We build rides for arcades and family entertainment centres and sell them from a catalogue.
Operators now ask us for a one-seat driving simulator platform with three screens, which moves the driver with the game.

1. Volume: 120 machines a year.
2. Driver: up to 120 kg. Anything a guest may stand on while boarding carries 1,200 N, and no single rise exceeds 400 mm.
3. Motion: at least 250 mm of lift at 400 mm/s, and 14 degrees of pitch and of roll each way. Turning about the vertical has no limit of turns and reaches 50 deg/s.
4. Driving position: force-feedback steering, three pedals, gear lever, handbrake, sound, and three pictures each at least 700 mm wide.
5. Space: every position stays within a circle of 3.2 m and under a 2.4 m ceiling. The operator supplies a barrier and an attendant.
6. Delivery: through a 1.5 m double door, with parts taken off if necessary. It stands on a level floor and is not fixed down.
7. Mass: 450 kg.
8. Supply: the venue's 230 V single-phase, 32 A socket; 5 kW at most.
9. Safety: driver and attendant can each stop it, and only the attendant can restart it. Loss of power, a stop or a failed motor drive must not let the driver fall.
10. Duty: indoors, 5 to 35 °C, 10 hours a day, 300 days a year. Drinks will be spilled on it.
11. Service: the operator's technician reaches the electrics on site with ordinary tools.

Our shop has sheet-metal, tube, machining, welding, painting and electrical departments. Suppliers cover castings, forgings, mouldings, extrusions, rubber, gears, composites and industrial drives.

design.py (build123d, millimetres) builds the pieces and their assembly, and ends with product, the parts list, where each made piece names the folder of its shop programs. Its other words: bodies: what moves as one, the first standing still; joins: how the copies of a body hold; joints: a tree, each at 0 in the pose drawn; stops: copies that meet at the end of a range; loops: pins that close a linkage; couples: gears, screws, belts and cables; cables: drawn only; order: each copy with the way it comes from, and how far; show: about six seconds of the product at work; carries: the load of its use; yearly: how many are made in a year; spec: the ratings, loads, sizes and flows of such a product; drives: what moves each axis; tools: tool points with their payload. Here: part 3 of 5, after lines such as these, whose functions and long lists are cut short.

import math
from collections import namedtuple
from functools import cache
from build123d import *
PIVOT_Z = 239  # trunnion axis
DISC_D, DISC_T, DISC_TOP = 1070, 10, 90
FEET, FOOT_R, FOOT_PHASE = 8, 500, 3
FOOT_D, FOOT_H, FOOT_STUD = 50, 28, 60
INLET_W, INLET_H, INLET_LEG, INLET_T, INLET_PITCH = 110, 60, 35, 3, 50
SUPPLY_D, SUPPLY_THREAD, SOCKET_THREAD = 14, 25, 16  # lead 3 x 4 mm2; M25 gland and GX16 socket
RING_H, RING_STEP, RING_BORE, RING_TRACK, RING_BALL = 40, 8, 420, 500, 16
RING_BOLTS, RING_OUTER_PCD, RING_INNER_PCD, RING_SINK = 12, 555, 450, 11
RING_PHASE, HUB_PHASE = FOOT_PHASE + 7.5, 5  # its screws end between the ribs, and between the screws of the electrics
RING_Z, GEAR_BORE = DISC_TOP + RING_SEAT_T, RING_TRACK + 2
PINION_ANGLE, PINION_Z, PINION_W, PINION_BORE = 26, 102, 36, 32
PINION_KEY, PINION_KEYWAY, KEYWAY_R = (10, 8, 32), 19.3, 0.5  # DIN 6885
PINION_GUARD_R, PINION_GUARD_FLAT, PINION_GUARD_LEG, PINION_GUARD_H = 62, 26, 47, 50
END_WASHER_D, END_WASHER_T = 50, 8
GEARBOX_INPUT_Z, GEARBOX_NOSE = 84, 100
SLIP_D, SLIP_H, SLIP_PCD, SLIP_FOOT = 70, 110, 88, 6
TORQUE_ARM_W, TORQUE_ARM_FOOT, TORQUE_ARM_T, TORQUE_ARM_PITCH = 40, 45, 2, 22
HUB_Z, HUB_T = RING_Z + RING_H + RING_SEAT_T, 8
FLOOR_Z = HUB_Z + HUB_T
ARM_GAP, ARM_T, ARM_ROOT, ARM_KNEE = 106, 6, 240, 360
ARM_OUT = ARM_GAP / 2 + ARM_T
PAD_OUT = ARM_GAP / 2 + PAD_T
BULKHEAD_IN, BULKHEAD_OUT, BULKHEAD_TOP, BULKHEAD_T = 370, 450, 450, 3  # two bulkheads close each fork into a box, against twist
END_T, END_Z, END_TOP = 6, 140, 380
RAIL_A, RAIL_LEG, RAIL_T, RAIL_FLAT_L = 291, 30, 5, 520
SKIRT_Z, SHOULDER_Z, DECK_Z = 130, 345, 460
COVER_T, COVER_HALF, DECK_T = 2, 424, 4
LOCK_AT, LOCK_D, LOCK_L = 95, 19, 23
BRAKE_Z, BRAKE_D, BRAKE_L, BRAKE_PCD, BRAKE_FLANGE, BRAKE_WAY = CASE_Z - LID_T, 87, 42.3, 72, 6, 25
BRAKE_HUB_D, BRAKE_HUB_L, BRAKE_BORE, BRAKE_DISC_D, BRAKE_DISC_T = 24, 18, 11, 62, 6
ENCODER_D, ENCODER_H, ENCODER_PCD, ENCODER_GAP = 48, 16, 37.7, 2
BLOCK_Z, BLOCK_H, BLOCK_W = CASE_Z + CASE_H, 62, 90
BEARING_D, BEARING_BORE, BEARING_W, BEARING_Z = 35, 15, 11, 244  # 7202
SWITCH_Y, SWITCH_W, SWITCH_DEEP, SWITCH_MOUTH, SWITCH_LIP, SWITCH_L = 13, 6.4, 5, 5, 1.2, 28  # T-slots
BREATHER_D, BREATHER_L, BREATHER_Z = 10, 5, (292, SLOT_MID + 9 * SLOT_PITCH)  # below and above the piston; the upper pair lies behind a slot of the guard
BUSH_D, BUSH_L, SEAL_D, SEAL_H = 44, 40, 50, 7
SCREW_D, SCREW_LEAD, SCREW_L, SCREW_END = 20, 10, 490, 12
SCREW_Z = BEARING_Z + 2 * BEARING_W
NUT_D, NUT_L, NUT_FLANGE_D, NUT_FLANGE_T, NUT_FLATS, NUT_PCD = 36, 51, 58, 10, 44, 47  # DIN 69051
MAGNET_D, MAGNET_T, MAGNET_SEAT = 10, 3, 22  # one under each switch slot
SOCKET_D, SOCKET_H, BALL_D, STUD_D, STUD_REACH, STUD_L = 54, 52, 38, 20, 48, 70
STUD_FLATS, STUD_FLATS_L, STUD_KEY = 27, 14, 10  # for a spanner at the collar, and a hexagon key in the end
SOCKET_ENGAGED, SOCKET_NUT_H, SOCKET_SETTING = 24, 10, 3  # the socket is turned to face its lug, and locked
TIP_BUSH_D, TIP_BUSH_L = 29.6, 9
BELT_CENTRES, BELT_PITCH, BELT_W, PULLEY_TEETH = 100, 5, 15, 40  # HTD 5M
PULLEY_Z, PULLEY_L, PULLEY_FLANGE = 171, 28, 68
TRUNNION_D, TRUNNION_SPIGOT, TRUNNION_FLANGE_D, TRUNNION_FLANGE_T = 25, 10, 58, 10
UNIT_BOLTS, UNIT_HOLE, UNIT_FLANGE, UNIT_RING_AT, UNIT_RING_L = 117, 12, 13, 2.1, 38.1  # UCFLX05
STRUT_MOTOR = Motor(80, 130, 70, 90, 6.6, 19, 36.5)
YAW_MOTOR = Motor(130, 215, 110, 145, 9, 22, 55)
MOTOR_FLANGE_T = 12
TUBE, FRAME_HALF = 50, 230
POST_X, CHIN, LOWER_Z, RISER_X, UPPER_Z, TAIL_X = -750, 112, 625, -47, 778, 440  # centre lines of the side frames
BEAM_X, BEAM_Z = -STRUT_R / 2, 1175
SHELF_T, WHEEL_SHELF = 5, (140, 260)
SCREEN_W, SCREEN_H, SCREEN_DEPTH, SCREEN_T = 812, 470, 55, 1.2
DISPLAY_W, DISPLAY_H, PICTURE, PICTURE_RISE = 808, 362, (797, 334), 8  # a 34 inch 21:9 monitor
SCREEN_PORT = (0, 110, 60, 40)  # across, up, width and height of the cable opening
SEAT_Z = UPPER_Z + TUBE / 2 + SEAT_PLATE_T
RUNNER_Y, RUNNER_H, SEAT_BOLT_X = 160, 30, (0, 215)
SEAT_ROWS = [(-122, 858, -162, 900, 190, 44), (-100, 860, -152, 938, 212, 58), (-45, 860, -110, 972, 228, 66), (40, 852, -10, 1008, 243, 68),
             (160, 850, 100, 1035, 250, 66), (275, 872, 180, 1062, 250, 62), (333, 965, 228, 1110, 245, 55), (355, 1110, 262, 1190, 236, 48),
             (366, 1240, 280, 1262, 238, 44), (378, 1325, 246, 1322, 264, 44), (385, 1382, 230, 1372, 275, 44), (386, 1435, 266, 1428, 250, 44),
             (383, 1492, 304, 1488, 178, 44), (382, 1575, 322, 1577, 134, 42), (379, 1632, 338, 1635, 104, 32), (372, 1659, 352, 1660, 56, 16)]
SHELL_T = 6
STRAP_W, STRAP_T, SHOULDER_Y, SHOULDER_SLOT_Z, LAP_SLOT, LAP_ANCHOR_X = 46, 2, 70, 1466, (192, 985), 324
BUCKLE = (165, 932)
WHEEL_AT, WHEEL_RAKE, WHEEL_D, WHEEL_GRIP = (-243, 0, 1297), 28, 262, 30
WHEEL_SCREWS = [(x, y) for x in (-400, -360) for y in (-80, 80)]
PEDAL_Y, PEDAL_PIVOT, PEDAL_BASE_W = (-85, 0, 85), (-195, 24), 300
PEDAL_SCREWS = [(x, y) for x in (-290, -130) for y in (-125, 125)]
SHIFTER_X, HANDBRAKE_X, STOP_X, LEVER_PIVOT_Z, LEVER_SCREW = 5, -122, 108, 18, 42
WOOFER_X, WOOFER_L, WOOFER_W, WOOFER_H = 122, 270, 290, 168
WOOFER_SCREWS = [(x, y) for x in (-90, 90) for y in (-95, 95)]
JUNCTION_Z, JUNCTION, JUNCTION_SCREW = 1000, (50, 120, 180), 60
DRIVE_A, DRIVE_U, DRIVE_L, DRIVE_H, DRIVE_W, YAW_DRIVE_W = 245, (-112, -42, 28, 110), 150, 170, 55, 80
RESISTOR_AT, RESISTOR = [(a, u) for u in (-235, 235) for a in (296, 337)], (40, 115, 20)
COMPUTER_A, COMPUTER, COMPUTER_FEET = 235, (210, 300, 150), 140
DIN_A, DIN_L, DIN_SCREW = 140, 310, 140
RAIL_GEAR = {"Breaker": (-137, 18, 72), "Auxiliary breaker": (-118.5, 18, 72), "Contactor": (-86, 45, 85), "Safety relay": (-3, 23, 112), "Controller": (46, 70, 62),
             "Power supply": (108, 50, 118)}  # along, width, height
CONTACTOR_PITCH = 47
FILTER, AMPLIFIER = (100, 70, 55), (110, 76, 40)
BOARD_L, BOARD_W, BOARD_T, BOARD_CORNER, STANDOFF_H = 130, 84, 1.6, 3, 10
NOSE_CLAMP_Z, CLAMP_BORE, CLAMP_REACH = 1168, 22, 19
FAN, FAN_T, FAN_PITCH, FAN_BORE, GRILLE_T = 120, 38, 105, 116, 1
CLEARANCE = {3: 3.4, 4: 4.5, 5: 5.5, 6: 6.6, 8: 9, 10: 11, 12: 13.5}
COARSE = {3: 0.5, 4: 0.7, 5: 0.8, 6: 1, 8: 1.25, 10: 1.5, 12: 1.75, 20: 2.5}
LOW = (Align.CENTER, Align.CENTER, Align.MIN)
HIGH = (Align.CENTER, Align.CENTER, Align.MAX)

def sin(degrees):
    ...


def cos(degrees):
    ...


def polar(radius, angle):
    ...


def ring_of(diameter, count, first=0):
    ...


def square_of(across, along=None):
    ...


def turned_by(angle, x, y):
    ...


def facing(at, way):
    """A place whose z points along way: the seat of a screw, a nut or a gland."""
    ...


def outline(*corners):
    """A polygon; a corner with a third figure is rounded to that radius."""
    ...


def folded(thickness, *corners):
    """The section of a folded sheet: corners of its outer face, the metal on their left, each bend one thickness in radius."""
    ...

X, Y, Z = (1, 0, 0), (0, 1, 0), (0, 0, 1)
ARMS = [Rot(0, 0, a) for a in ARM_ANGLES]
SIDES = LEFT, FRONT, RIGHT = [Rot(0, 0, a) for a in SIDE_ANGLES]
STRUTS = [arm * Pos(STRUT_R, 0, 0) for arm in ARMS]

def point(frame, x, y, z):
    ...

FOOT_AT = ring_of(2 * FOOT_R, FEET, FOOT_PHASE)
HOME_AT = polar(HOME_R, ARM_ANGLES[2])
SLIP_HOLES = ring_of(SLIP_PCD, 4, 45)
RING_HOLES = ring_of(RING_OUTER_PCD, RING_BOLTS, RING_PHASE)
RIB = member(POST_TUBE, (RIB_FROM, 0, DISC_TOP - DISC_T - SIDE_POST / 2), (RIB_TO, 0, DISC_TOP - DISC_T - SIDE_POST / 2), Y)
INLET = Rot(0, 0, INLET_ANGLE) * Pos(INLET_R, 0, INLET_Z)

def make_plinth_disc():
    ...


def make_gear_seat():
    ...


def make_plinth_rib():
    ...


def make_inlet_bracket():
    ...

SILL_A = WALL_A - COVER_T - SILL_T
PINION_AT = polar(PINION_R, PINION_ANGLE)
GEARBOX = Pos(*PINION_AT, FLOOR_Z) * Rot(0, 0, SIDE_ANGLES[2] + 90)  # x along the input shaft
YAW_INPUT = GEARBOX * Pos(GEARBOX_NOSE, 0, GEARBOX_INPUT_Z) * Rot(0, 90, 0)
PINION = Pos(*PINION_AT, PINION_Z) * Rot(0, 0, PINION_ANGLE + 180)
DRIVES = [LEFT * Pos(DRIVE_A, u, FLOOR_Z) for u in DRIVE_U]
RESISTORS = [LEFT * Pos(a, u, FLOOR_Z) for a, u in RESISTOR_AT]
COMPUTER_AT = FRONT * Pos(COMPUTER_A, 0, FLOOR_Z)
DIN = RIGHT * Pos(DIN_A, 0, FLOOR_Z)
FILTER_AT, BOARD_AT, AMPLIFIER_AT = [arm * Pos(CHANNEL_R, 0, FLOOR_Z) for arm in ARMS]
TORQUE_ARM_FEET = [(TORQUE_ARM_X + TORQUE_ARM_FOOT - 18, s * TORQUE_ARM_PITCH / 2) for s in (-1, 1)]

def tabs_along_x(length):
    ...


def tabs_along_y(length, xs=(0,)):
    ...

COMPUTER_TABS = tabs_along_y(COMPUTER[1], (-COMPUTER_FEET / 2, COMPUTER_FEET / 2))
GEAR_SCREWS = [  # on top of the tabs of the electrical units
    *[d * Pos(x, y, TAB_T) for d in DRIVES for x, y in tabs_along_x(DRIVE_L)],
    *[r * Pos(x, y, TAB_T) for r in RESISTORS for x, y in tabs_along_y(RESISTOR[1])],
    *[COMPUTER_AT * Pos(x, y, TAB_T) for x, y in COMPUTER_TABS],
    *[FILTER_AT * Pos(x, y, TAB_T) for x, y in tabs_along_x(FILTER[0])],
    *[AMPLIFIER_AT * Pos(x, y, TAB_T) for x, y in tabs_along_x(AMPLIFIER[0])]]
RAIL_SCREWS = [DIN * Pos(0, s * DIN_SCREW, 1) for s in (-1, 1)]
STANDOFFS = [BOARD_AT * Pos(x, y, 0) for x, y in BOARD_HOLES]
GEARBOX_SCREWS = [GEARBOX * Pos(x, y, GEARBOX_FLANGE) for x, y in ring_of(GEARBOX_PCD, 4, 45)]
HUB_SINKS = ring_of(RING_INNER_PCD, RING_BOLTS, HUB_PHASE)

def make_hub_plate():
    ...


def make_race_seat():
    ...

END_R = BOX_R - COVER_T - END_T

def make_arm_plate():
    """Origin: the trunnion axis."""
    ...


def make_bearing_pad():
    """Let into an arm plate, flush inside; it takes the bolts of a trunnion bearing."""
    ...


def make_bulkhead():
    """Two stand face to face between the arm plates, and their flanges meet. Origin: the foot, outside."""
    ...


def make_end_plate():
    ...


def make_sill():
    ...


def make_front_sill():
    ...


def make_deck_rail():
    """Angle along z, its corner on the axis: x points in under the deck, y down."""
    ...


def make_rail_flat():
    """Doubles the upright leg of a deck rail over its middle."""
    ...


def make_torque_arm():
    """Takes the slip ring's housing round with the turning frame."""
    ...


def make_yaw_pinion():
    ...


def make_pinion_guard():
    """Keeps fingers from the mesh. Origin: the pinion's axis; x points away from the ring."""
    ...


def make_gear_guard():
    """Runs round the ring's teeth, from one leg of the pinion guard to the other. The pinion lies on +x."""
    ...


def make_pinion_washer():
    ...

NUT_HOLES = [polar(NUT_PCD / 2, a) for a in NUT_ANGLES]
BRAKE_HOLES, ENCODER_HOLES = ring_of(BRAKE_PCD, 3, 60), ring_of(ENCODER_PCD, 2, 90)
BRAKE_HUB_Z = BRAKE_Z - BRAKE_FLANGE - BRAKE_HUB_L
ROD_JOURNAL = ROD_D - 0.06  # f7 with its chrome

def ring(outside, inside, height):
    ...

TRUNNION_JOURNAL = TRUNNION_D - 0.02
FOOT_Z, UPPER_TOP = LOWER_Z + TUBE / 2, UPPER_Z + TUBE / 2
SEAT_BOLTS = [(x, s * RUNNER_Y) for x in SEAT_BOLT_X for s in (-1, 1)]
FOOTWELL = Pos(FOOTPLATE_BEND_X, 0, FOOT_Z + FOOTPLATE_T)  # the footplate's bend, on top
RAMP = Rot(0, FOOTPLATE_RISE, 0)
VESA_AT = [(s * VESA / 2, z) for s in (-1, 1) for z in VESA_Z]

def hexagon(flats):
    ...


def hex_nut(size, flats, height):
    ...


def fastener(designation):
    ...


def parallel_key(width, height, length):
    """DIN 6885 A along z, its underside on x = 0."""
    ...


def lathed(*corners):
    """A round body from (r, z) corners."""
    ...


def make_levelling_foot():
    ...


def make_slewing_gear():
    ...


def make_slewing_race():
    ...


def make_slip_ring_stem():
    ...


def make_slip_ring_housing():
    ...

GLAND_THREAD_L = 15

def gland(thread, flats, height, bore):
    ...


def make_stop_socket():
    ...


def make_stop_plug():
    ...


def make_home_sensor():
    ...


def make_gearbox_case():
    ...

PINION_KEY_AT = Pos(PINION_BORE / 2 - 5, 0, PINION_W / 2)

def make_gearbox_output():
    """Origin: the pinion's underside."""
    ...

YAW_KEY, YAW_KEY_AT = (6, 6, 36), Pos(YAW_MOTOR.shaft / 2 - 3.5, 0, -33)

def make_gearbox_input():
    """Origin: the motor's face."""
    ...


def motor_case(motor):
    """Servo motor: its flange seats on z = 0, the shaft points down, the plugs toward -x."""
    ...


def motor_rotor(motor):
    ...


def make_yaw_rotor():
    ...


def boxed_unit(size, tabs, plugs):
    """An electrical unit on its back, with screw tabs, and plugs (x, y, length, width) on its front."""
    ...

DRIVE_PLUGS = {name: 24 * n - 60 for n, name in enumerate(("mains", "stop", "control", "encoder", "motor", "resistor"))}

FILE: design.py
def servo_drive(width):
    with BuildPart() as drive:
        add(boxed_unit((DRIVE_L, width, DRIVE_H), tabs_along_x(DRIVE_L), [(x, 0, 20, 30) for x in DRIVE_PLUGS.values()]))
        with Locations(*[(0, width / 2, z) for z in range(14, 110, 9)]):
            Box(DRIVE_L, 24, 6, mode=Mode.SUBTRACT)  # heat sink
    return drive.part


def make_din_rail():
    half = [(13.5, 0), (13.5, 6.5), (17.5, 6.5), (17.5, 7.5), (12.5, 7.5), (12.5, 1)]
    with BuildPart() as rail:
        extrude(Plane.XZ * outline(*half, *[(-x, z) for x, z in half[::-1]]), amount=DIN_L / 2, both=True)
        with Locations((0, -DIN_SCREW), (0, DIN_SCREW)):
            Hole(CLEARANCE[5] / 2)
    return rail.part


RAIL_TERMINAL = 35  # the two rows of terminals, either side of the rail


def rail_unit(name):
    """Clips on the 35 mm top-hat rail."""
    _, width, height = RAIL_GEAR[name]
    catch = [(16, 7.5), (16, 26), (17.55, 26), (17.55, 6.5), (16.9, 6.5), (17.6, 4), (19, 4), (19, 26), (21, 26), (21, 4)]
    half = [*catch, (45, 4), (45, height - 20), (24, height - 20), (24, height)]
    with BuildPart() as unit:
        extrude(Plane.XZ * outline(*half, *[(-x, z) for x, z in half[::-1]]), amount=width / 2, both=True)
    return unit.part


def make_standoff():
    with BuildPart() as standoff:
        extrude(hexagon(5.5), amount=STANDOFF_H)
        Cylinder(3 / 2, 6, align=HIGH)
        with Locations((0, 0, STANDOFF_H)):
            Hole(3 / 2, 7)
    return standoff.part


def make_fan():
    with BuildPart() as fan:
        with BuildSketch():
            RectangleRounded(FAN, FAN, 6)
            Circle(FAN_BORE / 2, mode=Mode.SUBTRACT)
            with Locations(*square_of(FAN_PITCH)):
                Circle(4.3 / 2, mode=Mode.SUBTRACT)
        extrude(amount=FAN_T)
        Cylinder(25, FAN_T - 1, align=LOW)
        for turn in (0, 90):
            Box(FAN - 2, 4, 3, rotation=(0, 0, turn), align=LOW)
        with Locations(*[Rot(0, 0, 360 * k / 7) * Pos(38, 0, 20) * Rot(40, 0, 0) for k in range(7)]):
            Box(34, 30, 1.5)
    return fan.part


def make_fan_grille():
    with BuildPart() as grille:
        with BuildSketch():
            for r in range(FAN_BORE // 2, 8, -7):
                Circle(r)
                Circle(r - 2, mode=Mode.SUBTRACT)
            for turn in (45, -45):
                Rectangle(FAN_PITCH * 2 ** 0.5, 3, rotation=turn)
            with Locations(*square_of(FAN_PITCH)):
                Circle(4)
                Circle(4.3 / 2, mode=Mode.SUBTRACT)
        extrude(amount=GRILLE_T)
    return grille.part


def make_cam_lock():
    return lathed((0, -LOCK_L - 3), (4, -LOCK_L - 3), (4, -LOCK_L - 0.5), (LOCK_D / 2, -LOCK_L - 0.5), (LOCK_D / 2, 0), (11.5, 0), (11.5, 1), (9.5, 2.5), (0, 2.5))


def make_lock_cam():
    with BuildPart() as cam:
        with BuildSketch():
            with Locations((0, 13.5)):
                SlotOverall(43, 16, rotation=90)
            Circle(4, mode=Mode.SUBTRACT)
        extrude(amount=-2)
    return cam.part


def make_lock_key():
    with BuildPart() as key:
        extrude(Plane.YZ * outline((-4, 0), (4, 0), (4, 6), (12, 12, 4), (12, 30, 6), (-12, 30, 6), (-12, 12, 4), (-4, 6)), amount=2.5, both=True)
    return key.part


# ---------------------------------------------------------------- Bought units of the struts
KEY_Z = PULLEY_Z + PULLEY_L / 2
MOTOR_KEY, SCREW_KEY, BRAKE_KEY = (6, 6, 20), (4, 4, 20), (4, 4, 14)
MOTOR_KEY_X, SCREW_KEY_X, BRAKE_KEY_X = STRUT_MOTOR.shaft / 2 - 3.5, SCREW_END / 2 - 2.5, BRAKE_BORE / 2 - 2.5
BRAKE_KEY_Z, SCREW_END_Z, ENCODER_Z = BRAKE_HUB_Z + BRAKE_HUB_L / 2, BRAKE_HUB_Z + 0.5, BRAKE_Z - BRAKE_L
SHAFT_END_Z, SHAFT_TAP = PULLEY_Z + 0.5, 17
CIRCLIP_Z = SCREW_Z + SCREW_L + TIP_BUSH_L


def make_strut_rotor():
    with BuildPart() as rotor:
        add(motor_rotor(STRUT_MOTOR))
        with Locations((MOTOR_KEY_X, 0, KEY_Z - BLOCK_Z)):
            add(parallel_key(*MOTOR_KEY), mode=Mode.SUBTRACT)
        with Locations((0, 0, SHAFT_END_Z - BLOCK_Z)):
            Cylinder(5 / 2, SHAFT_TAP, align=LOW, mode=Mode.SUBTRACT)
    return rotor.part


def make_ball_screw():
    """Origin: the shoulder on the bearings."""
    end, seat, journal, tip = SCREW_END_Z - SCREW_Z, PULLEY_Z + PULLEY_L - SCREW_Z, BEARING_BORE / 2, SCREW_L + TIP_BUSH_L
    step = end + BRAKE_HUB_L + 1
    with BuildPart() as screw:
        add(lathed((0, end + SHAFT_TAP), (2, end + SHAFT_TAP), (2, end), (BRAKE_BORE / 2 - 0.5, end), (BRAKE_BORE / 2, end + 0.5), (BRAKE_BORE / 2, step), (SCREW_END / 2, step + 1),
                   (SCREW_END / 2, seat), (journal - 0.6, seat), (journal - 0.6, -34), (journal, -33), (journal, 0), (SCREW_D / 2, 0), (SCREW_D / 2, SCREW_L), (journal, SCREW_L),
                   (journal, tip), (7.15, tip), (7.15, tip + 1.1), (journal, tip + 1.1), (journal, tip + 3.5), (journal - 0.5, tip + 4), (0, tip + 4)))
        with Locations((SCREW_KEY_X, 0, KEY_Z - SCREW_Z)):
            add(parallel_key(*SCREW_KEY), mode=Mode.SUBTRACT)
        with Locations((BRAKE_KEY_X, 0, BRAKE_KEY_Z - SCREW_Z)):
            add(parallel_key(*BRAKE_KEY), mode=Mode.SUBTRACT)
    return screw.part


def make_brake_body():
    """Flange, armature plate and coil in a dust band. Origin: the face on the lid."""
    r, way, disc = BRAKE_D / 2, BRAKE_WAY / 2, BRAKE_DISC_D / 2 + 0.5
    linings = (-BRAKE_FLANGE, -BRAKE_FLANGE - BRAKE_DISC_T)
    with BuildPart() as body:
        add(lathed((way, 0), (r, 0), (r, 1 - BRAKE_L), (r - 1, -BRAKE_L), (way, -BRAKE_L), (way, linings[1]), (disc, linings[1]), (disc, linings[0]), (way, linings[0])))
        with Locations(*BRAKE_HOLES):
            Hole(4.3 / 2)
        with Locations(*[(x, y, -BRAKE_L) for x, y in ENCODER_HOLES]):
            Cylinder(4 / 2, 11, align=LOW, mode=Mode.SUBTRACT)
    return body.part


def make_brake_rotor():
    """Hub and friction disc, drawn released."""
    hub, disc, top = BRAKE_HUB_D / 2, BRAKE_DISC_D / 2, -BRAKE_FLANGE
    with BuildPart() as rotor:
        add(lathed((0, top), (hub, top), (hub, top - 0.1), (disc, top - 0.1), (disc, top - BRAKE_DISC_T + 0.1), (hub, top - BRAKE_DISC_T + 0.1), (hub, top - BRAKE_HUB_L), (0, top - BRAKE_HUB_L)))
        extrude(keyed_bore(BRAKE_BORE, BRAKE_KEY, BRAKE_KEY_X), amount=-BRAKE_L, mode=Mode.SUBTRACT)
    return rotor.part


def make_magnet_screw():
    """Clamps hub, spacer and pulley on the ball screw, and carries the encoder's magnet."""
    with BuildPart() as screw:
        add(lathed((0, 14), (1.5, 14), (2, 13.5), (2, 0), (10, 0), (10, -3), (0, -3)))
        extrude(hexagon(10), amount=ENCODER_Z + ENCODER_GAP - BRAKE_HUB_Z)
    return screw.part


def make_screw_encoder():
    with BuildPart() as encoder:
        Cylinder(ENCODER_D / 2, ENCODER_H, align=HIGH)
        chamfer(encoder.edges().sort_by(Axis.Z)[0], 1)
        with Locations(*ENCODER_HOLES):
            Hole(CLEARANCE[4] / 2)
    return encoder.part


def make_ball_nut():
    """Origin: the flange's upper face."""
    with BuildPart() as nut:
        with BuildSketch():
            Circle(NUT_FLANGE_D / 2)
            Rectangle(NUT_FLANGE_D, NUT_FLATS, mode=Mode.INTERSECT)
            with Locations(*NUT_HOLES):
                Circle(CLEARANCE[6] / 2, mode=Mode.SUBTRACT)
        extrude(amount=-NUT_FLANGE_T)
        Cylinder(NUT_D / 2, NUT_L - NUT_FLANGE_T, align=LOW)
        chamfer(nut.edges().sort_by(Axis.Z)[-1], 0.8)
        Hole(SCREW_D / 2 + 0.1)
    return nut.part


def make_bearing_outer():
    return lathed((14.5, 0), (BEARING_D / 2 - 0.4, 0), (BEARING_D / 2, 0.4), (BEARING_D / 2, BEARING_W - 0.4), (BEARING_D / 2 - 0.4, BEARING_W), (14.5, BEARING_W),
                  (14.5, 7.5), (15.55, 5.5), (14.5, 3.5))


def make_bearing_inner():
    return lathed((BEARING_BORE / 2, 0), (10.7, 0), (10.7, 3.5), (14.45, 3.5), (15.5, 5.5), (14.45, 7.5), (10.7, 7.5), (10.7, BEARING_W), (BEARING_BORE / 2, BEARING_W))


def make_lock_nut():
    with BuildPart() as nut:
        add(lathed((BEARING_BORE / 2, 0), (10.5, 0), (12.5, -1), (12.5, -5), (BEARING_BORE / 2, -5)))
        with PolarLocations(12.5, 4):
            Box(4, 4, 12, mode=Mode.SUBTRACT)
    return nut.part


def make_circlip():
    with BuildPart() as clip:
        add(ring(19.5, 14.3, 1))
        Box(12, 3.3, 3, align=(Align.MIN, Align.CENTER, Align.CENTER), mode=Mode.SUBTRACT)
    return clip.part


PULLEY_R = PULLEY_TEETH * BELT_PITCH / 2 / math.pi
BELT_Z = PULLEY_Z + 10


def keyed_bore(bore, key, key_x):
    with BuildSketch() as sketch:
        Circle(bore / 2 + 0.01)
        Rectangle(key_x + key[1] + 0.3, key[0] + 0.02, align=(Align.MIN, Align.CENTER))
    return sketch.sketch


def pulley(bore, key, key_x):
    """HTD 5M, the hub on top."""
    rim = PULLEY_R - 0.57
    groove = outline((0.3, 1.7), (-2.2, 1.5, 1.4), (-2.2, -1.5, 1.4), (0.3, -1.7))
    with BuildPart() as part:
        with BuildSketch(Plane.XY.offset(1.5)):
            Circle(rim)
            with PolarLocations(rim, PULLEY_TEETH):
                add(groove, mode=Mode.SUBTRACT)
        extrude(amount=BELT_W + 2)
        with Locations((0, 0, 0), (0, 0, BELT_W + 3.5)):
            Cylinder(PULLEY_FLANGE / 2, 1.5, align=LOW)
        Cylinder(20, PULLEY_L, align=LOW)
        extrude(keyed_bore(bore, key, key_x), amount=PULLEY_L, mode=Mode.SUBTRACT)
    return part.part


def make_timing_belt():
    def on_loop(s, out):
        half = BELT_CENTRES + math.pi * PULLEY_R
        s %= 2 * half
        side, s = (1, s) if s < half else (-1, s - half)
        turn = max(s - BELT_CENTRES, 0) / PULLEY_R
        x, y = BELT_CENTRES / 2 - min(s, BELT_CENTRES) - (PULLEY_R + out) * math.sin(turn), (PULLEY_R + out) * math.cos(turn)
        return side * x - BELT_CENTRES / 2, side * y

    tooth = [(-1.7, -0.55), (-1.1, -2), (0, -2.5), (1.1, -2), (1.7, -0.55)]
    with BuildPart() as belt:
        with BuildSketch():
            with Locations((-BELT_CENTRES / 2, 0)):
                SlotCenterToCenter(BELT_CENTRES, 2 * (PULLEY_R + 1.2))
            add(outline(*[on_loop(k * BELT_PITCH + u, out) for k in range(PULLEY_TEETH + 2 * BELT_CENTRES // BELT_PITCH) for u, out in tooth]), mode=Mode.SUBTRACT)
        extrude(amount=BELT_W / 2, both=True)
    return belt.part


def make_breather():
    with BuildPart() as plug:
        Cylinder(BREATHER_D / 2, BREATHER_L, align=HIGH)
        Box(BREATHER_D, 1.2, 1.5, align=HIGH, mode=Mode.SUBTRACT)
    return plug.part


def make_limit_switch():
    with BuildPart() as switch:
        Box(SWITCH_DEEP - SWITCH_LIP, SWITCH_W - 0.2, SWITCH_L, align=(Align.MAX, Align.CENTER, Align.CENTER))  # its screw jacks it against the slot's lips
        Box(SWITCH_DEEP - 0.2, SWITCH_MOUTH - 0.2, SWITCH_L, align=(Align.MAX, Align.CENTER, Align.CENTER))
    return switch.part


def make_magnet():
    return lathed((0, 0), (MAGNET_D / 2, 0), (MAGNET_D / 2, MAGNET_T), (0, MAGNET_T))


def make_rod_seal():
    r = ROD_JOURNAL / 2
    return lathed((r + 0.5, 0), (SEAL_D / 2 + 0.1, 0), (SEAL_D / 2 + 0.1, SEAL_H), (r + 3, SEAL_H), (r + 2.5, 3), (r + 1.2, SEAL_H), (r - 0.1, SEAL_H))


def make_unit_housing():
    with BuildPart() as housing:
        with BuildSketch():
            Circle(41)
            with Locations((-UNIT_BOLTS / 2, 0), (UNIT_BOLTS / 2, 0)):
                Circle(12.5)
            make_hull()
        extrude(amount=UNIT_FLANGE)
        with Locations((0, 0, UNIT_FLANGE)):
            Cone(39, 38, 30 - UNIT_FLANGE, align=LOW)
        add(lathed((0, 0), (31, 0), (31, 9), (20.05, 9), (20.05, 14.95), (24.2, 18), (20.05, 21.05), (20.05, 27), (25, 27), (25, 30), (0, 30)), mode=Mode.SUBTRACT)
        with Locations((-UNIT_BOLTS / 2, 0), (UNIT_BOLTS / 2, 0)):
            Hole(UNIT_HOLE / 2)
    return housing.part


GRUBS = [facing((*polar(TRUNNION_JOURNAL / 2 + 6, a), 35), (*polar(1, a), 0)) for a in (-60, 60)]


def make_unit_ring():
    with BuildPart() as inner:
        add(lathed((TRUNNION_D / 2, UNIT_RING_AT + 0.6), (TRUNNION_D / 2 + 0.6, UNIT_RING_AT), (20, UNIT_RING_AT), (20, 15), (24.15, 18), (20, 21), (20, UNIT_RING_AT + UNIT_RING_L), (TRUNNION_D / 2, UNIT_RING_AT + UNIT_RING_L)))
        with Locations(*GRUBS):
            Cylinder(6 / 2, 16, mode=Mode.SUBTRACT)
    return inner.part

def make_ball_socket():
    """Origin: the ball's centre; the mouth faces +x."""
    r = SOCKET_D / 2
    with BuildPart() as socket:
        add(lathed((0, -SOCKET_H + SOCKET_ENGAGED + 3), (STUD_D / 2, -SOCKET_H + SOCKET_ENGAGED + 3), (STUD_D / 2, -SOCKET_H), (r - 2, -SOCKET_H), (r, 2 - SOCKET_H), (r, r, 16), (0, r)))
        Sphere(BALL_D / 2 + 0.03, rotation=(0, 90, 0), mode=Mode.SUBTRACT)
        with Locations(facing((0, 0, 0), X)):
            add(lathed((0, 0), (23.5, 14.5), (23.5, r + 1), (0, r + 1)), mode=Mode.SUBTRACT)
    return socket.part


def make_ball_stud():
    """Origin: the ball's centre; the stud points along z."""
    r = STUD_D / 2
    with BuildPart() as stud:
        Sphere(BALL_D / 2)
        add(lathed((0, 0), (r, 0), (r, 22), (15, 36), (17, 42), (17, STUD_REACH), (r, STUD_REACH), (r, STUD_REACH + STUD_L - 1.5), (r - 1.5, STUD_REACH + STUD_L), (0, STUD_REACH + STUD_L)))
        with Locations(*[(0, s * (STUD_FLATS / 2 + 5), STUD_REACH) for s in (-1, 1)]):
            Box(BALL_D, 10, STUD_FLATS_L, align=HIGH, mode=Mode.SUBTRACT)
        extrude(Plane.XY.offset(STUD_REACH + STUD_L) * hexagon(STUD_KEY), amount=-STUD_KEY, mode=Mode.SUBTRACT)
    return stud.part


# ---------------------------------------------------------------- Bought units of the cockpit
DISPLAY_TAP, PICTURE_Z = 10, SCREEN_H / 2 + PICTURE_RISE


def make_display():
    with BuildPart() as display:
        with Locations((0, 0, SCREEN_H / 2)):
            Box(SCREEN_DEPTH - SCREEN_T, DISPLAY_W, DISPLAY_H, align=(Align.MAX, Align.CENTER, Align.CENTER))
        chamfer(display.edges().group_by(Axis.X)[0], 3)
        with Locations((0, 0, PICTURE_Z)):
            Box(6, *PICTURE, mode=Mode.SUBTRACT)
        with Locations(*[facing((SCREEN_T - SCREEN_DEPTH, y, z), (-1, 0, 0)) for y, z in VESA_AT]):
            Cylinder(4 / 2, DISPLAY_TAP, align=HIGH, mode=Mode.SUBTRACT)
        with Locations((SCREEN_T - SCREEN_DEPTH, *SCREEN_PORT[:2])):
            Box(8, SCREEN_PORT[2] - 10, SCREEN_PORT[3] - 10, align=(Align.MAX, Align.CENTER, Align.CENTER))  # mains and video plugs
    return display.part


def make_display_panel():
    with BuildPart() as panel:
        with Locations((-3, 0, PICTURE_Z)):
            Box(2, *PICTURE, align=(Align.MIN, Align.CENTER, Align.CENTER))
    return panel.part


def seat_rows():
    """The seat's sections with one more between each two, on a curve through them."""
    rows = [SEAT_ROWS[0], *SEAT_ROWS, SEAT_ROWS[-1]]
    between = lambda a, b, c, d: tuple((9 * (q + r) - p - s) / 16 for p, q, r, s in zip(a, b, c, d))
    return [row for k in range(len(SEAT_ROWS) - 1) for row in (rows[k + 1], between(*rows[k:k + 4]))] + [SEAT_ROWS[-1]]


def trough(half, floor, rim):
    """Seven points (y, depth) of half a full, rounded U, from its middle to its rim."""
    return [(half * y, floor + (rim - floor) * v) for y, v in ((0, 0), (0.3, 0.005), (0.56, 0.05), (0.76, 0.2), (0.89, 0.46), (0.96, 0.74), (1, 1))]


def seat_section(row, kind):
    """A section across the seat: the "shell", the "padding" that lines it and wraps its rim, or all that lies "inside" the shell."""
    bx, bz, ex, ez, half, padding = row
    back, deep = Vector(bx, 0, bz), math.hypot(ex - bx, ez - bz)
    forward, lip = Vector(ex - bx, 0, ez - bz) / deep, min(52, 0.55 * deep)
    placed = lambda points: [back + forward * v + Vector(0, y, 0) for y, v in points]
    both = lambda points: placed([(-y, v) for y, v in points[:0:-1]] + points)
    curve = lambda points: Edge.make_spline(points, parameters=list(range(len(points))))
    rim, wide = deep - 0.75 * lip, half - 8
    middle = trough(wide - SHELL_T / 2, SHELL_T / 2, rim)
    if kind == "shell":
        outer, inner = both(trough(wide, 0, rim)), both(trough(wide - SHELL_T, SHELL_T, rim + 1))
        return Wire([curve(outer), Edge.make_line(outer[-1], inner[-1]), curve(inner[::-1]), Edge.make_line(inner[0], outer[0])])
    if kind == "inside":
        points = both(middle)
        far = placed([(wide, deep + 30), (-wide, deep + 30)])
        return Wire([curve(points), *[Edge.make_line(a, b) for a, b in zip([points[-1], *far], [*far, points[0]])]])
    lining = trough(wide - SHELL_T + 1, SHELL_T - 1, rim)[:-1]
    crest = [(half - 2, deep - 0.85 * lip), (half, deep - 0.35 * lip), (half - 0.35 * lip, deep), (half - 0.8 * lip, deep - 0.12 * lip)]
    face = trough(half - 0.9 * lip - 4, min(padding, deep - 0.3 * lip), deep - 0.25 * lip)[:-1]
    return Wire([curve(both(lining + crest[:1])), curve(both(face + crest[::-1])[::-1])])


@cache
def seat_body(kind):
    return Solid.make_loft([seat_section(row, kind) for row in seat_rows()])


def harness_slots():
    with BuildPart() as slots:
        with BuildSketch(Plane.YZ.offset(280)):
            with Locations((-SHOULDER_Y, SHOULDER_SLOT_Z), (SHOULDER_Y, SHOULDER_SLOT_Z)):
                RectangleRounded(STRAP_W + 20, 56, 16)
        extrude(amount=130)
        with BuildSketch(Plane.XZ.offset(170), Plane.XZ.offset(-270)):
            with Locations(LAP_SLOT):
                RectangleRounded(STRAP_W + 26, 38, 14, rotation=10)
        extrude(amount=100)
    return slots.part


SEAT_BASE_X, SEAT_BASE_Z = (-58, 250), SEAT_Z + RUNNER_H
SPEAKER_X, SPEAKER_Z = 384, 1585


def make_seat_shell():
    with BuildPart() as base:
        extrude(Plane.XZ * outline((SEAT_BASE_X[0], SEAT_BASE_Z), (SEAT_BASE_X[1], SEAT_BASE_Z), (SEAT_BASE_X[1] + 12, 900), (SEAT_BASE_X[0] - 6, 890)), amount=RUNNER_Y + 20, both=True)
        with Locations((SPEAKER_X, 0, SPEAKER_Z)):
            Box(14, 80, 60, align=(Align.MAX, Align.CENTER, Align.CENTER))  # pad for the speaker
        add(seat_body("inside"), mode=Mode.SUBTRACT)
    with BuildPart() as shell:
        add(seat_body("shell"))
        add(base.part)
        add(harness_slots(), mode=Mode.SUBTRACT)
    return shell.part


def make_seat_padding():
    with BuildPart() as padding:
        add(seat_body("padding"))
        add(harness_slots(), mode=Mode.SUBTRACT)
    return padding.part


def make_seat_runners():
    """Two slides and the bar that releases them."""
    front, rear = SEAT_BASE_X[0] - 2, SEAT_BASE_X[1] - 5
    half = [(20, 0), (20, 13), (15, 13), (15, 17), (18, 17), (18, RUNNER_H)]
    with BuildPart() as runners:
        with BuildSketch(Plane.YZ.offset(front)):
            with Locations((-RUNNER_Y, SEAT_Z), (RUNNER_Y, SEAT_Z)):
                add(outline(*half, *[(-y, z) for y, z in half[::-1]]))
        extrude(amount=rear - front)
        with BuildLine(Plane.XY.offset(SEAT_Z + 20)) as bar:
            FilletPolyline((front + 5, -RUNNER_Y), (front - 85, -RUNNER_Y), (front - 85, RUNNER_Y), (front + 5, RUNNER_Y), radius=30)
        with BuildSketch(Plane((front + 5, -RUNNER_Y, SEAT_Z + 20), z_dir=X)):
            Circle(5)
        sweep(path=bar.line)
        with Locations(*[(x, y, SEAT_Z) for x, y in SEAT_BOLTS]):
            Cylinder(8 / 2, 16, align=LOW, mode=Mode.SUBTRACT)
    return runners.part


def make_seat_speaker():
    with BuildPart() as speaker:
        with Locations((SPEAKER_X, 0, SPEAKER_Z)):
            Box(30, 130, 88, align=(Align.MIN, Align.CENTER, Align.CENTER))
        fillet(speaker.edges(), 4)
    return speaker.part


def make_shoulder_strap():
    anchor = TAIL_X + TUBE / 2 + STRAP_T
    run = [(anchor, UPPER_Z - 20), (anchor, UPPER_TOP + 8), (396, SHOULDER_SLOT_Z - 8), (326, SHOULDER_SLOT_Z - 8), (312, 1240), (296, 1110), (266, 985), (BUCKLE[0] + 31, BUCKLE[1] + 8)]
    with BuildPart() as strap:
        extrude(Plane.XZ * folded(STRAP_T, *run), amount=STRAP_W / 2, both=True)
        with Locations(facing((anchor, 0, UPPER_Z), X)):
            Hole(CLEARANCE[10] / 2, 4)
    return strap.part


def lap_strap(side):
    rail = FRAME_HALF + STRAP_T / 2
    # Stations: x, y, z, and the slope of the strap's width
    run = [(LAP_ANCHOR_X, rail, UPPER_Z - 20, 0), (LAP_ANCHOR_X, rail, UPPER_Z + 18, 0), (305, rail + 4, 822, 62), (245, 248, 836, 50), (228, 253, 866, 12), (LAP_SLOT[0] + 4, 257, LAP_SLOT[1] - 16, 10),
           (LAP_SLOT[0], 246, LAP_SLOT[1] - 2, 10), (LAP_SLOT[0], 190, LAP_SLOT[1] - 2, 10), (175, 140, 950, 5), (BUCKLE[0], 110, BUCKLE[1] + 6, 0), (BUCKLE[0], 96, BUCKLE[1] + 6, 0)]
    centres = [Vector(x, side * y, z) for x, y, z, _ in run]
    sections = []
    for k, (centre, station) in enumerate(zip(centres, run)):
        across = Vector(cos(station[3]), 0, sin(station[3]))
        along = Vector(Z) if k < 2 else sum(((b - a).normalized() for a, b in zip(centres[k - 1:k + 1], centres[k:k + 2])), Vector())
        thick = across.cross(along).normalized() * STRAP_T / 2
        sections.append(Wire.make_polygon([centre + across * a * STRAP_W / 2 + thick * b for a, b in ((-1, -1), (1, -1), (1, 1), (-1, 1))]))
    with BuildPart() as strap:
        add(Solid.make_loft(sections, ruled=True))
        with Locations(facing((LAP_ANCHOR_X, side * rail, UPPER_Z), Y)):
            Cylinder(CLEARANCE[10] / 2, 8, mode=Mode.SUBTRACT)
    return strap.part


def make_buckle():
    with BuildPart() as buckle:
        with BuildSketch():
            RectangleRounded(62, 192, 10)
        extrude(amount=10)
        Cylinder(34, 22, align=LOW)
    return buckle.part


WHEEL = Pos(WHEEL_AT) * Plane((0, 0, 0), x_dir=Y, z_dir=(cos(WHEEL_RAKE), 0, sin(WHEEL_RAKE))).location  # z along the column, y up the wheel
WHEEL_BASE_Z, WHEEL_FACE = BEAM_Z + TUBE / 2 + SHELF_T, -60


def make_wheel_base():
    face = [point(WHEEL, 0, up, WHEEL_FACE)[::2] for up in (-55, 48)]
    beam = BEAM_X + TUBE / 2
    with BuildPart() as base:
        extrude(Plane.XZ * outline((-428, WHEEL_BASE_Z), (face[0][0], WHEEL_BASE_Z), face[0], (*face[1], 10), (-365, 1296, 50), (-428, 1250, 20)), amount=110, both=True)
        with BuildSketch(Plane.XZ.offset(80), Plane.XZ.offset(-108)):  # the clamps round the beam
            add(outline((beam + 1, WHEEL_BASE_Z + 5), (beam + 1, BEAM_Z - 26), (beam - 30, BEAM_Z - 26), (beam - 30, BEAM_Z - 38), (beam + 19, BEAM_Z - 38, 10), (beam + 19, WHEEL_BASE_Z + 5)))
        extrude(amount=28)
        with Locations(WHEEL * Pos(0, 0, WHEEL_FACE)):
            Cone(44, 38, 18, align=LOW)
            add(lathed((0, -32), (19, -32), (19, -19.95), (15.05, -19.95), (15.05, 18), (0, 18)), mode=Mode.SUBTRACT)
        with Locations(*[(x, y, WHEEL_BASE_Z) for x, y in WHEEL_SCREWS]):
            Cylinder(6 / 2, 12, align=LOW, mode=Mode.SUBTRACT)
    return base.part


WHEEL_R = (WHEEL_D - WHEEL_GRIP) / 2


def make_wheel_rim():
    with BuildPart() as rim:
        Torus(WHEEL_R, WHEEL_GRIP / 2)
    return rim.part


def make_wheel_spokes():
    reach = WHEEL_R - WHEEL_GRIP / 2 + 2
    with BuildPart() as spokes:
        with BuildSketch():
            Rectangle(2 * reach, 40)
            Rectangle(36, reach, align=(Align.CENTER, Align.MAX))
            Circle(46)
            Circle(reach, mode=Mode.INTERSECT)
            with Locations((-74, 0), (74, 0), (0, -74)):
                Circle(9, mode=Mode.SUBTRACT)
        extrude(amount=2.5, both=True)
        add(lathed((0, WHEEL_FACE - 31.95), (18.5, WHEEL_FACE - 31.95), (18.5, WHEEL_FACE - 20), (15, WHEEL_FACE - 20), (15, WHEEL_FACE + 19), (32, WHEEL_FACE + 19), (34, 0), (28, 12), (0, 14)))
        with Locations((-70, 8, -28), (70, 8, -28)):
            Box(34, 90, 3)  # shift paddles
        with Locations((0, 8, -28)):
            Box(120, 24, 3)
    return spokes.part


PEDAL_BASE = FOOTWELL * RAMP
PEDAL_ARM_W, PEDAL_TRAVEL = 22, 16
PEDALS = [PEDAL_BASE * Pos(PEDAL_PIVOT[0], y, PEDAL_PIVOT[1]) for y in PEDAL_Y]


def make_pedal_base():
    with BuildPart() as base:
        extrude(Plane.XZ * outline((-8, 0), (-8, 13, 8), (-100, 32, 200), (-170, 48, 60), (-320, 48, 12), (-320, 0)), amount=PEDAL_BASE_W / 2, both=True)
        with BuildSketch(Plane.XY.offset(-1)):
            with Locations((-164, 0)):
                RectangleRounded(313, PEDAL_BASE_W + 1, 40)
        extrude(amount=60, mode=Mode.INTERSECT)
        stop = [(-11, -14), (11, -14), (11, 30), (*turned_by(PEDAL_TRAVEL, -11, 36),), (*turned_by(PEDAL_TRAVEL, -11, 0),)]
        for y in PEDAL_Y:
            with Locations((PEDAL_PIVOT[0], y, PEDAL_PIVOT[1])):
                Cylinder(6.05, PEDAL_ARM_W + 21, rotation=(90, 0, 0), mode=Mode.SUBTRACT)
            extrude(Plane((PEDAL_PIVOT[0], y, PEDAL_PIVOT[1]), x_dir=X, z_dir=(0, -1, 0)) * outline(*stop), amount=PEDAL_ARM_W / 2 + 0.1, both=True, mode=Mode.SUBTRACT)
        with Locations(*PEDAL_SCREWS):
            Cylinder(6 / 2, 14, align=LOW, mode=Mode.SUBTRACT)
    return base.part


def make_pedal():
    """Origin: the pivot."""
    with BuildPart() as pedal:
        extrude(Plane.XZ * outline((-11, 0), (-6, -9), (6, -9), (11, 0), (11, 34), (-2, 66), (-24, 110), (-34, 104), (-11, 40)), amount=PEDAL_ARM_W / 2, both=True)
        Cylinder(6, PEDAL_ARM_W + 20, rotation=(90, 0, 0))
        extrude(Plane.XZ * outline((-2, 60), (3, 61), (-8, 100, 60), (-38, 130), (-41, 126), (-14, 96)), amount=26, both=True)
    return pedal.part


LEVER_TRAVEL, LEVER_BASE_H = 15, 34
LEVER_RANGES = {"Shifter": [-LEVER_TRAVEL, LEVER_TRAVEL], "Handbrake": [0, LEVER_TRAVEL]}


def lever_base(travel):
    """A gear or brake lever's case, its lever pivoted in a gate."""
    ahead, back = travel
    gate = [(-7, -10), (7, -10), turned_by(-back, 7, 0), turned_by(-back, 7, 45), turned_by(-ahead, -7, 45), turned_by(-ahead, -7, 0)]
    with BuildPart() as base:
        Box(2 * LEVER_SCREW + 26, 70, LEVER_BASE_H, align=LOW)
        chamfer(base.edges().group_by(Axis.Z)[-1], 8)
        extrude(Plane((0, 0, LEVER_PIVOT_Z), x_dir=X, z_dir=(0, -1, 0)) * outline(*gate), amount=7.1, both=True, mode=Mode.SUBTRACT)
        with Locations((0, 0, LEVER_PIVOT_Z)):
            Cylinder(4.05, 35, rotation=(90, 0, 0), mode=Mode.SUBTRACT)
        with Locations((-LEVER_SCREW, 0), (LEVER_SCREW, 0)):
            Cylinder(6 / 2, 12, align=LOW, mode=Mode.SUBTRACT)
    return base.part


def make_gear_lever():
    with BuildPart() as lever:
        Cylinder(4, 34, rotation=(90, 0, 0))
        with Locations((0, 0, -5)):
            Box(14, 14, 45, align=LOW)
        add(lathed((0, 40), (7, 40), (9, 56), (18, 70, 10), (18, 94, 12), (0, 94)))
    return lever.part


def make_brake_lever():
    with BuildPart() as lever:
        Cylinder(4, 34, rotation=(90, 0, 0))
        extrude(Plane.XZ * outline((-7, -5), (7, -5), (7, 30), (-18, 56), (-28, 46), (-7, 24)), amount=7, both=True)
        with Locations(facing((-18, 0, 44), (-sin(35), 0, cos(35)))):
            add(lathed((0, 0), (13, 0), (14, 62, 6), (0, 62)))
    return lever.part


def make_stop_button():
    return lathed((0, -14), (11, -14), (11, 0), (14.7, 0), (14.7, 11), (9, 11), (9, 20), (20, 20), (20, 32, 6), (0, 39))


def make_stop_contacts():
    """Fixing ring and two contact blocks, under the panel."""
    with BuildPart() as contacts:
        with Locations((0, 0, -SHELF_T)):
            Box(30, 38, 42, align=HIGH)
            Hole(11, 11)
    return contacts.part


def make_woofer():
    with BuildPart() as woofer:
        Box(WOOFER_L, WOOFER_W, WOOFER_H, align=HIGH)
        fillet(woofer.edges().group_by(Axis.Z)[0] + woofer.edges().filter_by(Axis.Z), 22)
        with Locations((0, 0, -WOOFER_H)):
            Cone(90, 30, 30, align=LOW, mode=Mode.SUBTRACT)
        with Locations(*WOOFER_SCREWS):
            Hole(6 / 2, 12)
    return woofer.part


def make_junction_box():
    with BuildPart() as box:
        Box(*JUNCTION, align=(Align.MIN, Align.CENTER, Align.CENTER))
        fillet(box.edges().filter_by(Axis.X), 6)
        with Locations(*[facing((0, 0, s * JUNCTION_SCREW), (-1, 0, 0)) for s in (-1, 1)]):
            Hole(5 / 2, 13)
    return box.part


def make_cable_clamp():
    """Stands on z = 0; the leads run along x."""
    with BuildPart() as clamp:
        with BuildSketch(Plane.YZ):
            Rectangle(14, CLAMP_REACH, align=(Align.CENTER, Align.MIN))
            with Locations((0, CLAMP_REACH)):
                Circle(CLAMP_BORE / 2 + 2)
                Circle(CLAMP_BORE / 2, mode=Mode.SUBTRACT)
        extrude(amount=6, both=True)
        Cylinder(5 / 2, 7, align=LOW, mode=Mode.SUBTRACT)
    return clamp.part


TAG_T, TAG_L = 0.8, 18


def make_earth_tag():
    with BuildPart() as tag:
        with BuildSketch():
            Circle(5)
            Rectangle(TAG_L, 4, align=(Align.MIN, Align.CENTER))
            Circle(5.3 / 2, mode=Mode.SUBTRACT)
        extrude(amount=TAG_T)
        with Locations(facing((TAG_L, 0, 2.9), X)):
            Cylinder(2.8, 9, align=HIGH)
    return tag.part


MAINS_BOX, MAINS_BOX_L, MAINS_PLUG_D, MAINS_PLUG_L = 80, 130, 57, 46
PENDANT, PENDANT_BUTTONS = (68, 130, 55), 28


def make_mains_plug():
    """A plug with the main switch in its housing. Origin: where the lead enters; the pins point along z."""
    neck, r = 25, MAINS_PLUG_D / 2
    face = neck + MAINS_BOX_L
    with BuildPart() as plug:
        with Locations((0, 0, neck)):
            Box(MAINS_BOX, MAINS_BOX, MAINS_BOX_L, align=LOW)
        fillet(plug.edges(), 8)
        add(lathed((0, 0), (11, 0), (15, 6), (15, neck), (0, neck)))
        add(lathed((0, face), (r, face), (r, face + MAINS_PLUG_L), (r - 4, face + MAINS_PLUG_L), (r - 4, face + 4), (0, face + 4)))
        with Locations(*[(x, y, face) for x, y in ring_of(25, 3, 30)]):
            Cylinder(6 / 2, MAINS_PLUG_L - 1, align=LOW)
        with Locations((0, MAINS_BOX / 2, neck + MAINS_BOX_L / 2)):
            Cylinder(24, 8, rotation=(90, 0, 0))
            Box(10, 36, 44)  # the switch's handle
    return plug.part


def make_pendant_switch():
    """The attendant's hand box; its lead leaves at -y."""
    with BuildPart() as case:
        Box(*PENDANT, align=LOW)
        fillet(case.edges().filter_by(Axis.Z), 8)
        with Locations(facing((0, -PENDANT[1] / 2, PENDANT[2] / 2), (0, -1, 0))):
            Cone(11, 7, 22, align=LOW)
        with Locations(*[(0, s * PENDANT_BUTTONS, PENDANT[2]) for s in (-1, 1)]):
            Hole(22 / 2, 14)
    return case.part


def make_reset_button():
    return lathed((0, -14), (11, -14), (11, 0), (14.7, 0), (14.7, 11), (11.5, 11), (11.5, 10), (0, 10))


# ---------------------------------------------------------------- The pieces, and where each copy stands
Piece = namedtuple("Piece", "make body places entry")
PIECES = {}
ORANGE, BLACK, GREY = "#f5920a paint", "black plastic", "grey plastic"
S235, DC01, AL6061 = "mild steel S235", "steel DC01", "aluminium 6061-T6"
NAMES = ("rear", "right", "left")
BARRELS, RODS, SPINDLES, ROTORS = ([f"{name} {part}" for name in NAMES] for part in ("barrel", "rod", "screw", "rotor"))
LOCKED = ", thread lock"  # short screws, and those on turning parts
HERE, DOWN = Location(), Rot(180, 0, 0)


def made(make, body, places, material=S235, finish=ORANGE, **more):
    folder = make.__name__.removeprefix("make_")
    PIECES[folder.replace("_", " ").capitalize()] = Piece(make, body, places, {"folder": folder, "material": material, "finish": finish, **more})


def bought(name, make, body, places, what, material, finish, grams, **more):
    PIECES[name] = Piece(make, body, places, {"bought": what, "material": material, "finish": finish, "grams": grams, **more})


def standard(name, designation, body, places, **more):
    PIECES[name] = Piece(lambda: fastener(designation), body, places, {"bought": designation, **more})


def thread(size, start, end, pitch=None, male=False):
    return {"male": male, "d": size, "pitch": pitch or COARSE[size], "from": list(start), "to": list(end)}


def axial(size, start, end, pitch=None, male=False):
    return thread(size, (0, 0, start), (0, 0, end), pitch, male)


def tapped(size, centres, start, end):
    return [thread(size, (x, y, start), (x, y, end)) for x, y in centres]


def key_grams(key):
    return round(math.prod(key) * 0.0075, 1)


def each_strut(*places):
    return [strut * place for strut in STRUTS for place in places]


def level(z, centres=((0, 0),), turn=HERE):
    return [Pos(x, y, z) * turn for x, y in centres]


def placed(name):
    piece = PIECES[name].make()
    return [place * piece for place in PIECES[name].places]


# Plinth
made(make_plinth_disc, "plinth", level(DISC_TOP - DISC_T))
made(make_gear_seat, "plinth", level(DISC_TOP))
made(make_plinth_rib, "plinth", [Rot(0, 0, FOOT_PHASE + 360 * k / FEET) * RIB.place for k in range(FEET)])
made(make_inlet_bracket, "plinth", [INLET])
bought("Levelling foot", make_levelling_foot, "plinth", level(FOOT_H, FOOT_AT), "levelling foot M12 x 60, base 50 with non-slip rubber sole, 450 kg", "zinc steel", "blackened steel", 95, threads=[axial(12, 0, FOOT_STUD, male=True)])
standard("Foot nut", "ISO4032 M12", "plinth", level(DISC_TOP - DISC_T, FOOT_AT, DOWN))
GLAND, SOCKET, CONDUIT = "cable gland M25 with lock nut", "GX16 panel socket and cable plug, 6 pins, for the attendant's pendant", "conduit gland M40 for 34 mm hose, with lock nut"
INLET_SOCKET, INLET_GLAND = [INLET * facing((0, s * INLET_PITCH / 2, 0), X) for s in (-1, 1)]
bought("Supply gland", lambda: gland(SUPPLY_THREAD, 32, 30, SUPPLY_D + 2), "plinth", [INLET_GLAND], GLAND, "PA6", BLACK, 16, threads=[axial(SUPPLY_THREAD, 0, -GLAND_THREAD_L, 1.5, True)])
bought("Supply gland nut", lambda: hex_nut(SUPPLY_THREAD, 32, 6), "plinth", [INLET_GLAND * Pos(0, 0, -INLET_T) * DOWN], GLAND, "PA6", BLACK, 4, threads=[axial(SUPPLY_THREAD, 0, 6, 1.5)])
bought("Stop socket", make_stop_socket, "plinth", [INLET_SOCKET], SOCKET, "brass", "nickel", 12, threads=[axial(SOCKET_THREAD, 0, -12, 1, True), axial(SOCKET_THREAD, 2, 9, 1, True)])
bought("Stop socket nut", lambda: hex_nut(SOCKET_THREAD, 19, 3), "plinth", [INLET_SOCKET * Pos(0, 0, -INLET_T) * DOWN], SOCKET, "brass", "nickel", 2, threads=[axial(SOCKET_THREAD, 0, 3, 1)])
bought("Stop plug", make_stop_plug, "plinth", [INLET_SOCKET], SOCKET, "brass", "nickel", 14, threads=[axial(SOCKET_THREAD, 3, 9, 1)])
SLEWING = "slewing ring, sealed four-point ball bearing, ball circle 500, 40 high, external gear module 5, 120 teeth"
bought("Slewing ring gear", make_slewing_gear, "plinth", level(RING_Z), SLEWING, "alloy steel 42CrMo4", "blackened steel", 19500)
bought("Slewing ring race", make_slewing_race, "turret", level(RING_Z), SLEWING, "alloy steel 42CrMo4", "blackened steel", 14900, threads=tapped(10, HUB_SINKS, RING_H, RING_H - 26))
standard("Ring screw" + LOCKED, "ISO4762 M10x40", "plinth", level(RING_Z + RING_H - RING_STEP - RING_SINK, RING_HOLES))
standard("Home mark", "ISO4762 M10x10", "plinth", level(DISC_TOP, [HOME_AT]))
SLIP = "slip ring 250 V, 3 x 40 A and 6 x 2 A, 100 rpm"
bought("Slip ring stem", make_slip_ring_stem, "plinth", level(DISC_TOP), SLIP, "aluminium", "aluminium", 450)
bought("Slip ring housing", make_slip_ring_housing, "turret", level(DISC_TOP), SLIP, "aluminium", "black anodised aluminium", 550)
standard("Slip ring screw", "ISO4762 M5x16", "plinth", level(DISC_TOP + SLIP_FOOT, SLIP_HOLES))

# Turning frame
UPRIGHT_YZ, UPRIGHT_XZ = Plane.YZ.location, Plane.XZ.location
made(make_hub_plate, "turret", level(HUB_Z))
made(make_race_seat, "turret", level(HUB_Z, turn=Rot(0, 0, 2 * HUB_PHASE) * DOWN))
made(make_arm_plate, "turret", each_strut(*[Pos(0, y, PIVOT_Z) * UPRIGHT_XZ for y in (-ARM_GAP / 2, ARM_OUT)]))
made(make_bearing_pad, "turret", each_strut(*[Pos(0, y, PIVOT_Z) * UPRIGHT_XZ for y in (-ARM_GAP / 2, PAD_OUT)]))
BULKHEADS = [arm * Pos(r, 0, FLOOR_Z) * Rot(0, 0, turn) for arm in ARMS for r, turn in ((BULKHEAD_IN, 0), (BULKHEAD_OUT, 180))]
made(make_bulkhead, "turret", BULKHEADS)
made(make_end_plate, "turret", [arm * Pos(END_R, 0, END_Z) * UPRIGHT_YZ for arm in ARMS])
SILLS = [side * Pos(SILL_A, 0, HUB_Z) * UPRIGHT_YZ for side in SIDES]
made(make_sill, "turret", SILLS[::2])
made(make_front_sill, "turret", SILLS[1:2])
made(make_deck_rail, "turret", [side * Plane((RAIL_A, 0, DECK_Z - DECK_T), x_dir=(-1, 0, 0), z_dir=(0, -1, 0)).location for side in SIDES])
made(make_rail_flat, "turret", [side * Pos(RAIL_A - RAIL_LEG, 0, DECK_Z - DECK_T - (RAIL_LEG + RAIL_T) / 2) * UPRIGHT_YZ for side in SIDES])
made(make_pinion_guard, "turret", [Pos(*PINION_AT, HUB_Z - PINION_GUARD_H) * Rot(0, 0, PINION_ANGLE)], DC01)
made(make_gear_guard, "turret", [Pos(0, 0, HUB_Z - PINION_GUARD_H) * Rot(0, 0, PINION_ANGLE)])
standard("Hub screw" + LOCKED, "ISO10642 M10x35", "turret", level(FLOOR_Z, HUB_SINKS))
made(make_torque_arm, "turret", level(FLOOR_Z), DC01, "zinc steel")
standard("Torque arm screw" + LOCKED, "ISO4762 M5x10", "turret", level(FLOOR_Z + TORQUE_ARM_T, TORQUE_ARM_FEET))
HOME_Z = DISC_TOP + 12  # 2 above the mark, set by its nuts
bought("Home sensor", make_home_sensor, "turret", level(HOME_Z, [HOME_AT]), "inductive proximity sensor M12, 4 mm, 24 V PNP", "brass", "nickel", 40, threads=[axial(12, 3, 68, 1, True)])
standard("Home sensor nut", "ISO4035 M12x1", "turret", level(FLOOR_Z, [HOME_AT]) + level(HUB_Z, [HOME_AT], DOWN))

# Yaw drive
YAW_GEARBOX = "right-angle planetary gearbox 20:1, size 115, 210 N m"
YAW_SERVO = "AC servo motor 130 flange, 230 V 1.5 kW, 4.8 N m, 3000 rpm, with 8 N m brake and absolute encoder"
YAW_MOTOR_HOLES = ring_of(YAW_MOTOR.pcd, 4, 45)
bought("Yaw gearbox", make_gearbox_case, "turret", [GEARBOX], YAW_GEARBOX, "aluminium and steel", "aluminium", 8200,
       threads=[thread(8, (GEARBOX_NOSE, y, GEARBOX_INPUT_Z + z), (GEARBOX_NOSE - 18, y, GEARBOX_INPUT_Z + z)) for y, z in YAW_MOTOR_HOLES])
bought("Yaw gearbox output", make_gearbox_output, "yaw pinion", [PINION], YAW_GEARBOX, "steel", "bright steel", 2000, threads=[axial(10, 0.3, 26)])
bought("Yaw gearbox input", make_gearbox_input, "yaw rotor", [YAW_INPUT], YAW_GEARBOX, "steel", "bright steel", 550)
made(make_yaw_pinion, "yaw pinion", [PINION], "steel C45", "blackened steel")
bought("Pinion key", lambda: parallel_key(*PINION_KEY), "yaw pinion", [PINION * PINION_KEY_AT], "parallel key DIN6885 A 10 x 8 x 32", "steel C45", "bright steel", key_grams(PINION_KEY))
made(make_pinion_washer, "yaw pinion", [PINION * Pos(0, 0, -END_WASHER_T) * DOWN], "free-cutting steel 11SMnPb30", "blackened steel")
standard("Pinion screw" + LOCKED, "ISO10642 M10x30", "yaw pinion", [PINION * Pos(0, 0, -END_WASHER_T) * DOWN])
standard("Gearbox screw", "ISO4762 M8x20", "turret", GEARBOX_SCREWS)
bought("Yaw motor", lambda: motor_case(YAW_MOTOR), "turret", [YAW_INPUT], YAW_SERVO, "aluminium and steel", "black paint", 7000)
bought("Yaw motor rotor", make_yaw_rotor, "yaw rotor", [YAW_INPUT], YAW_SERVO, "steel", "bright steel", 2600)
bought("Yaw motor key", lambda: parallel_key(*YAW_KEY), "yaw rotor", [YAW_INPUT * YAW_KEY_AT], "parallel key DIN6885 A 6 x 6 x 36", "steel C45", "bright steel", key_grams(YAW_KEY))
standard("Yaw motor screw", "ISO4762 M8x25", "turret", [YAW_INPUT * Pos(x, y, MOTOR_FLANGE_T) for x, y in YAW_MOTOR_HOLES])

# Electrics
bought("Strut servo drive", lambda: servo_drive(DRIVE_W), "turret", DRIVES[:3], "AC servo drive 230 V 1 kW, 7.6 A, 23 A peak, with safe torque off, brake output and second encoder input", "aluminium and PC", "dark grey plastic", 1400)
bought("Yaw servo drive", lambda: servo_drive(YAW_DRIVE_W), "turret", DRIVES[3:], "AC servo drive 230 V 1.5 kW, 9.6 A, 28 A peak, with safe torque off and brake output", "aluminium and PC", "dark grey plastic", 1900)
bought("Braking resistor", lambda: boxed_unit(RESISTOR, tabs_along_y(RESISTOR[1]), [(0, 0, 14, 14)]), "turret", RESISTORS, "aluminium-clad braking resistor 50 ohm 80 W", "aluminium", "aluminium", 200)
COMPUTER_PLUGS = {"mains": (-80, -110), "network": (-80, -50), "sound": (-80, 10), "video": (-80, 100)}
bought("Computer", lambda: boxed_unit(COMPUTER, COMPUTER_TABS, [(*at, 24, 40) for at in COMPUTER_PLUGS.values()]), "turret", [COMPUTER_AT],
       "game computer, mini-ITX case, 230 V 500 W supply, graphics card for three screens", "steel", "black paint", 6500)
bought("Mains filter", lambda: boxed_unit(FILTER, tabs_along_x(FILTER[0]), [(s * 32, 0, 14, 30) for s in (-1, 1)]), "turret", [FILTER_AT], "mains filter 250 V 36 A", "steel", "tin-plated steel", 700)
bought("Amplifier", lambda: boxed_unit(AMPLIFIER, tabs_along_x(AMPLIFIER[0]), [(s * 40, 0, 14, 50) for s in (-1, 1)]), "turret", [AMPLIFIER_AT], "audio amplifier 24 V, 2 x 25 W and 50 W", "aluminium", "black anodised aluminium", 400)
standard("Unit screw" + LOCKED, "ISO4762 M5x10", "turret", GEAR_SCREWS)
bought("Mounting rail", make_din_rail, "turret", [DIN], "top-hat rail 35 x 7.5, EN 60715, 310 long", "steel", "zinc steel", 105)
standard("Rail screw" + LOCKED, "ISO7380 M5x10", "turret", RAIL_SCREWS)
RAIL_UNITS = {"Breaker": ("circuit breaker C25, live and neutral", 115), "Auxiliary breaker": ("circuit breaker C10, live and neutral", 115), "Contactor": ("contactor 32 A with mirror contact, coil 24 V DC", 480),
              "Safety relay": ("two-channel safety relay 24 V, monitored reset, 4 contacts 6 A and a signal output", 190),
              "Controller": ("four-axis motion controller 24 V, Ethernet, 16 inputs", 350), "Power supply": ("rail power supply 230 V to 24 V 20 A, 480 W", 900)}
for unit, (what, grams) in RAIL_UNITS.items():
    bought(unit, lambda unit=unit: rail_unit(unit), "turret", [DIN * Pos(0, RAIL_GEAR[unit][0] + k * CONTACTOR_PITCH, 0) for k in range(2 if unit == "Contactor" else 1)],
           what, "PC V0", "yellow plastic" if unit == "Safety relay" else GREY, grams)
bought("Standoff", make_standoff, "turret", STANDOFFS, "hexagon standoff M3 x 10, male and female", "brass", "nickel", 2, threads=[axial(3, 0, -6, male=True), axial(3, STANDOFF_H, STANDOFF_H - 7)])
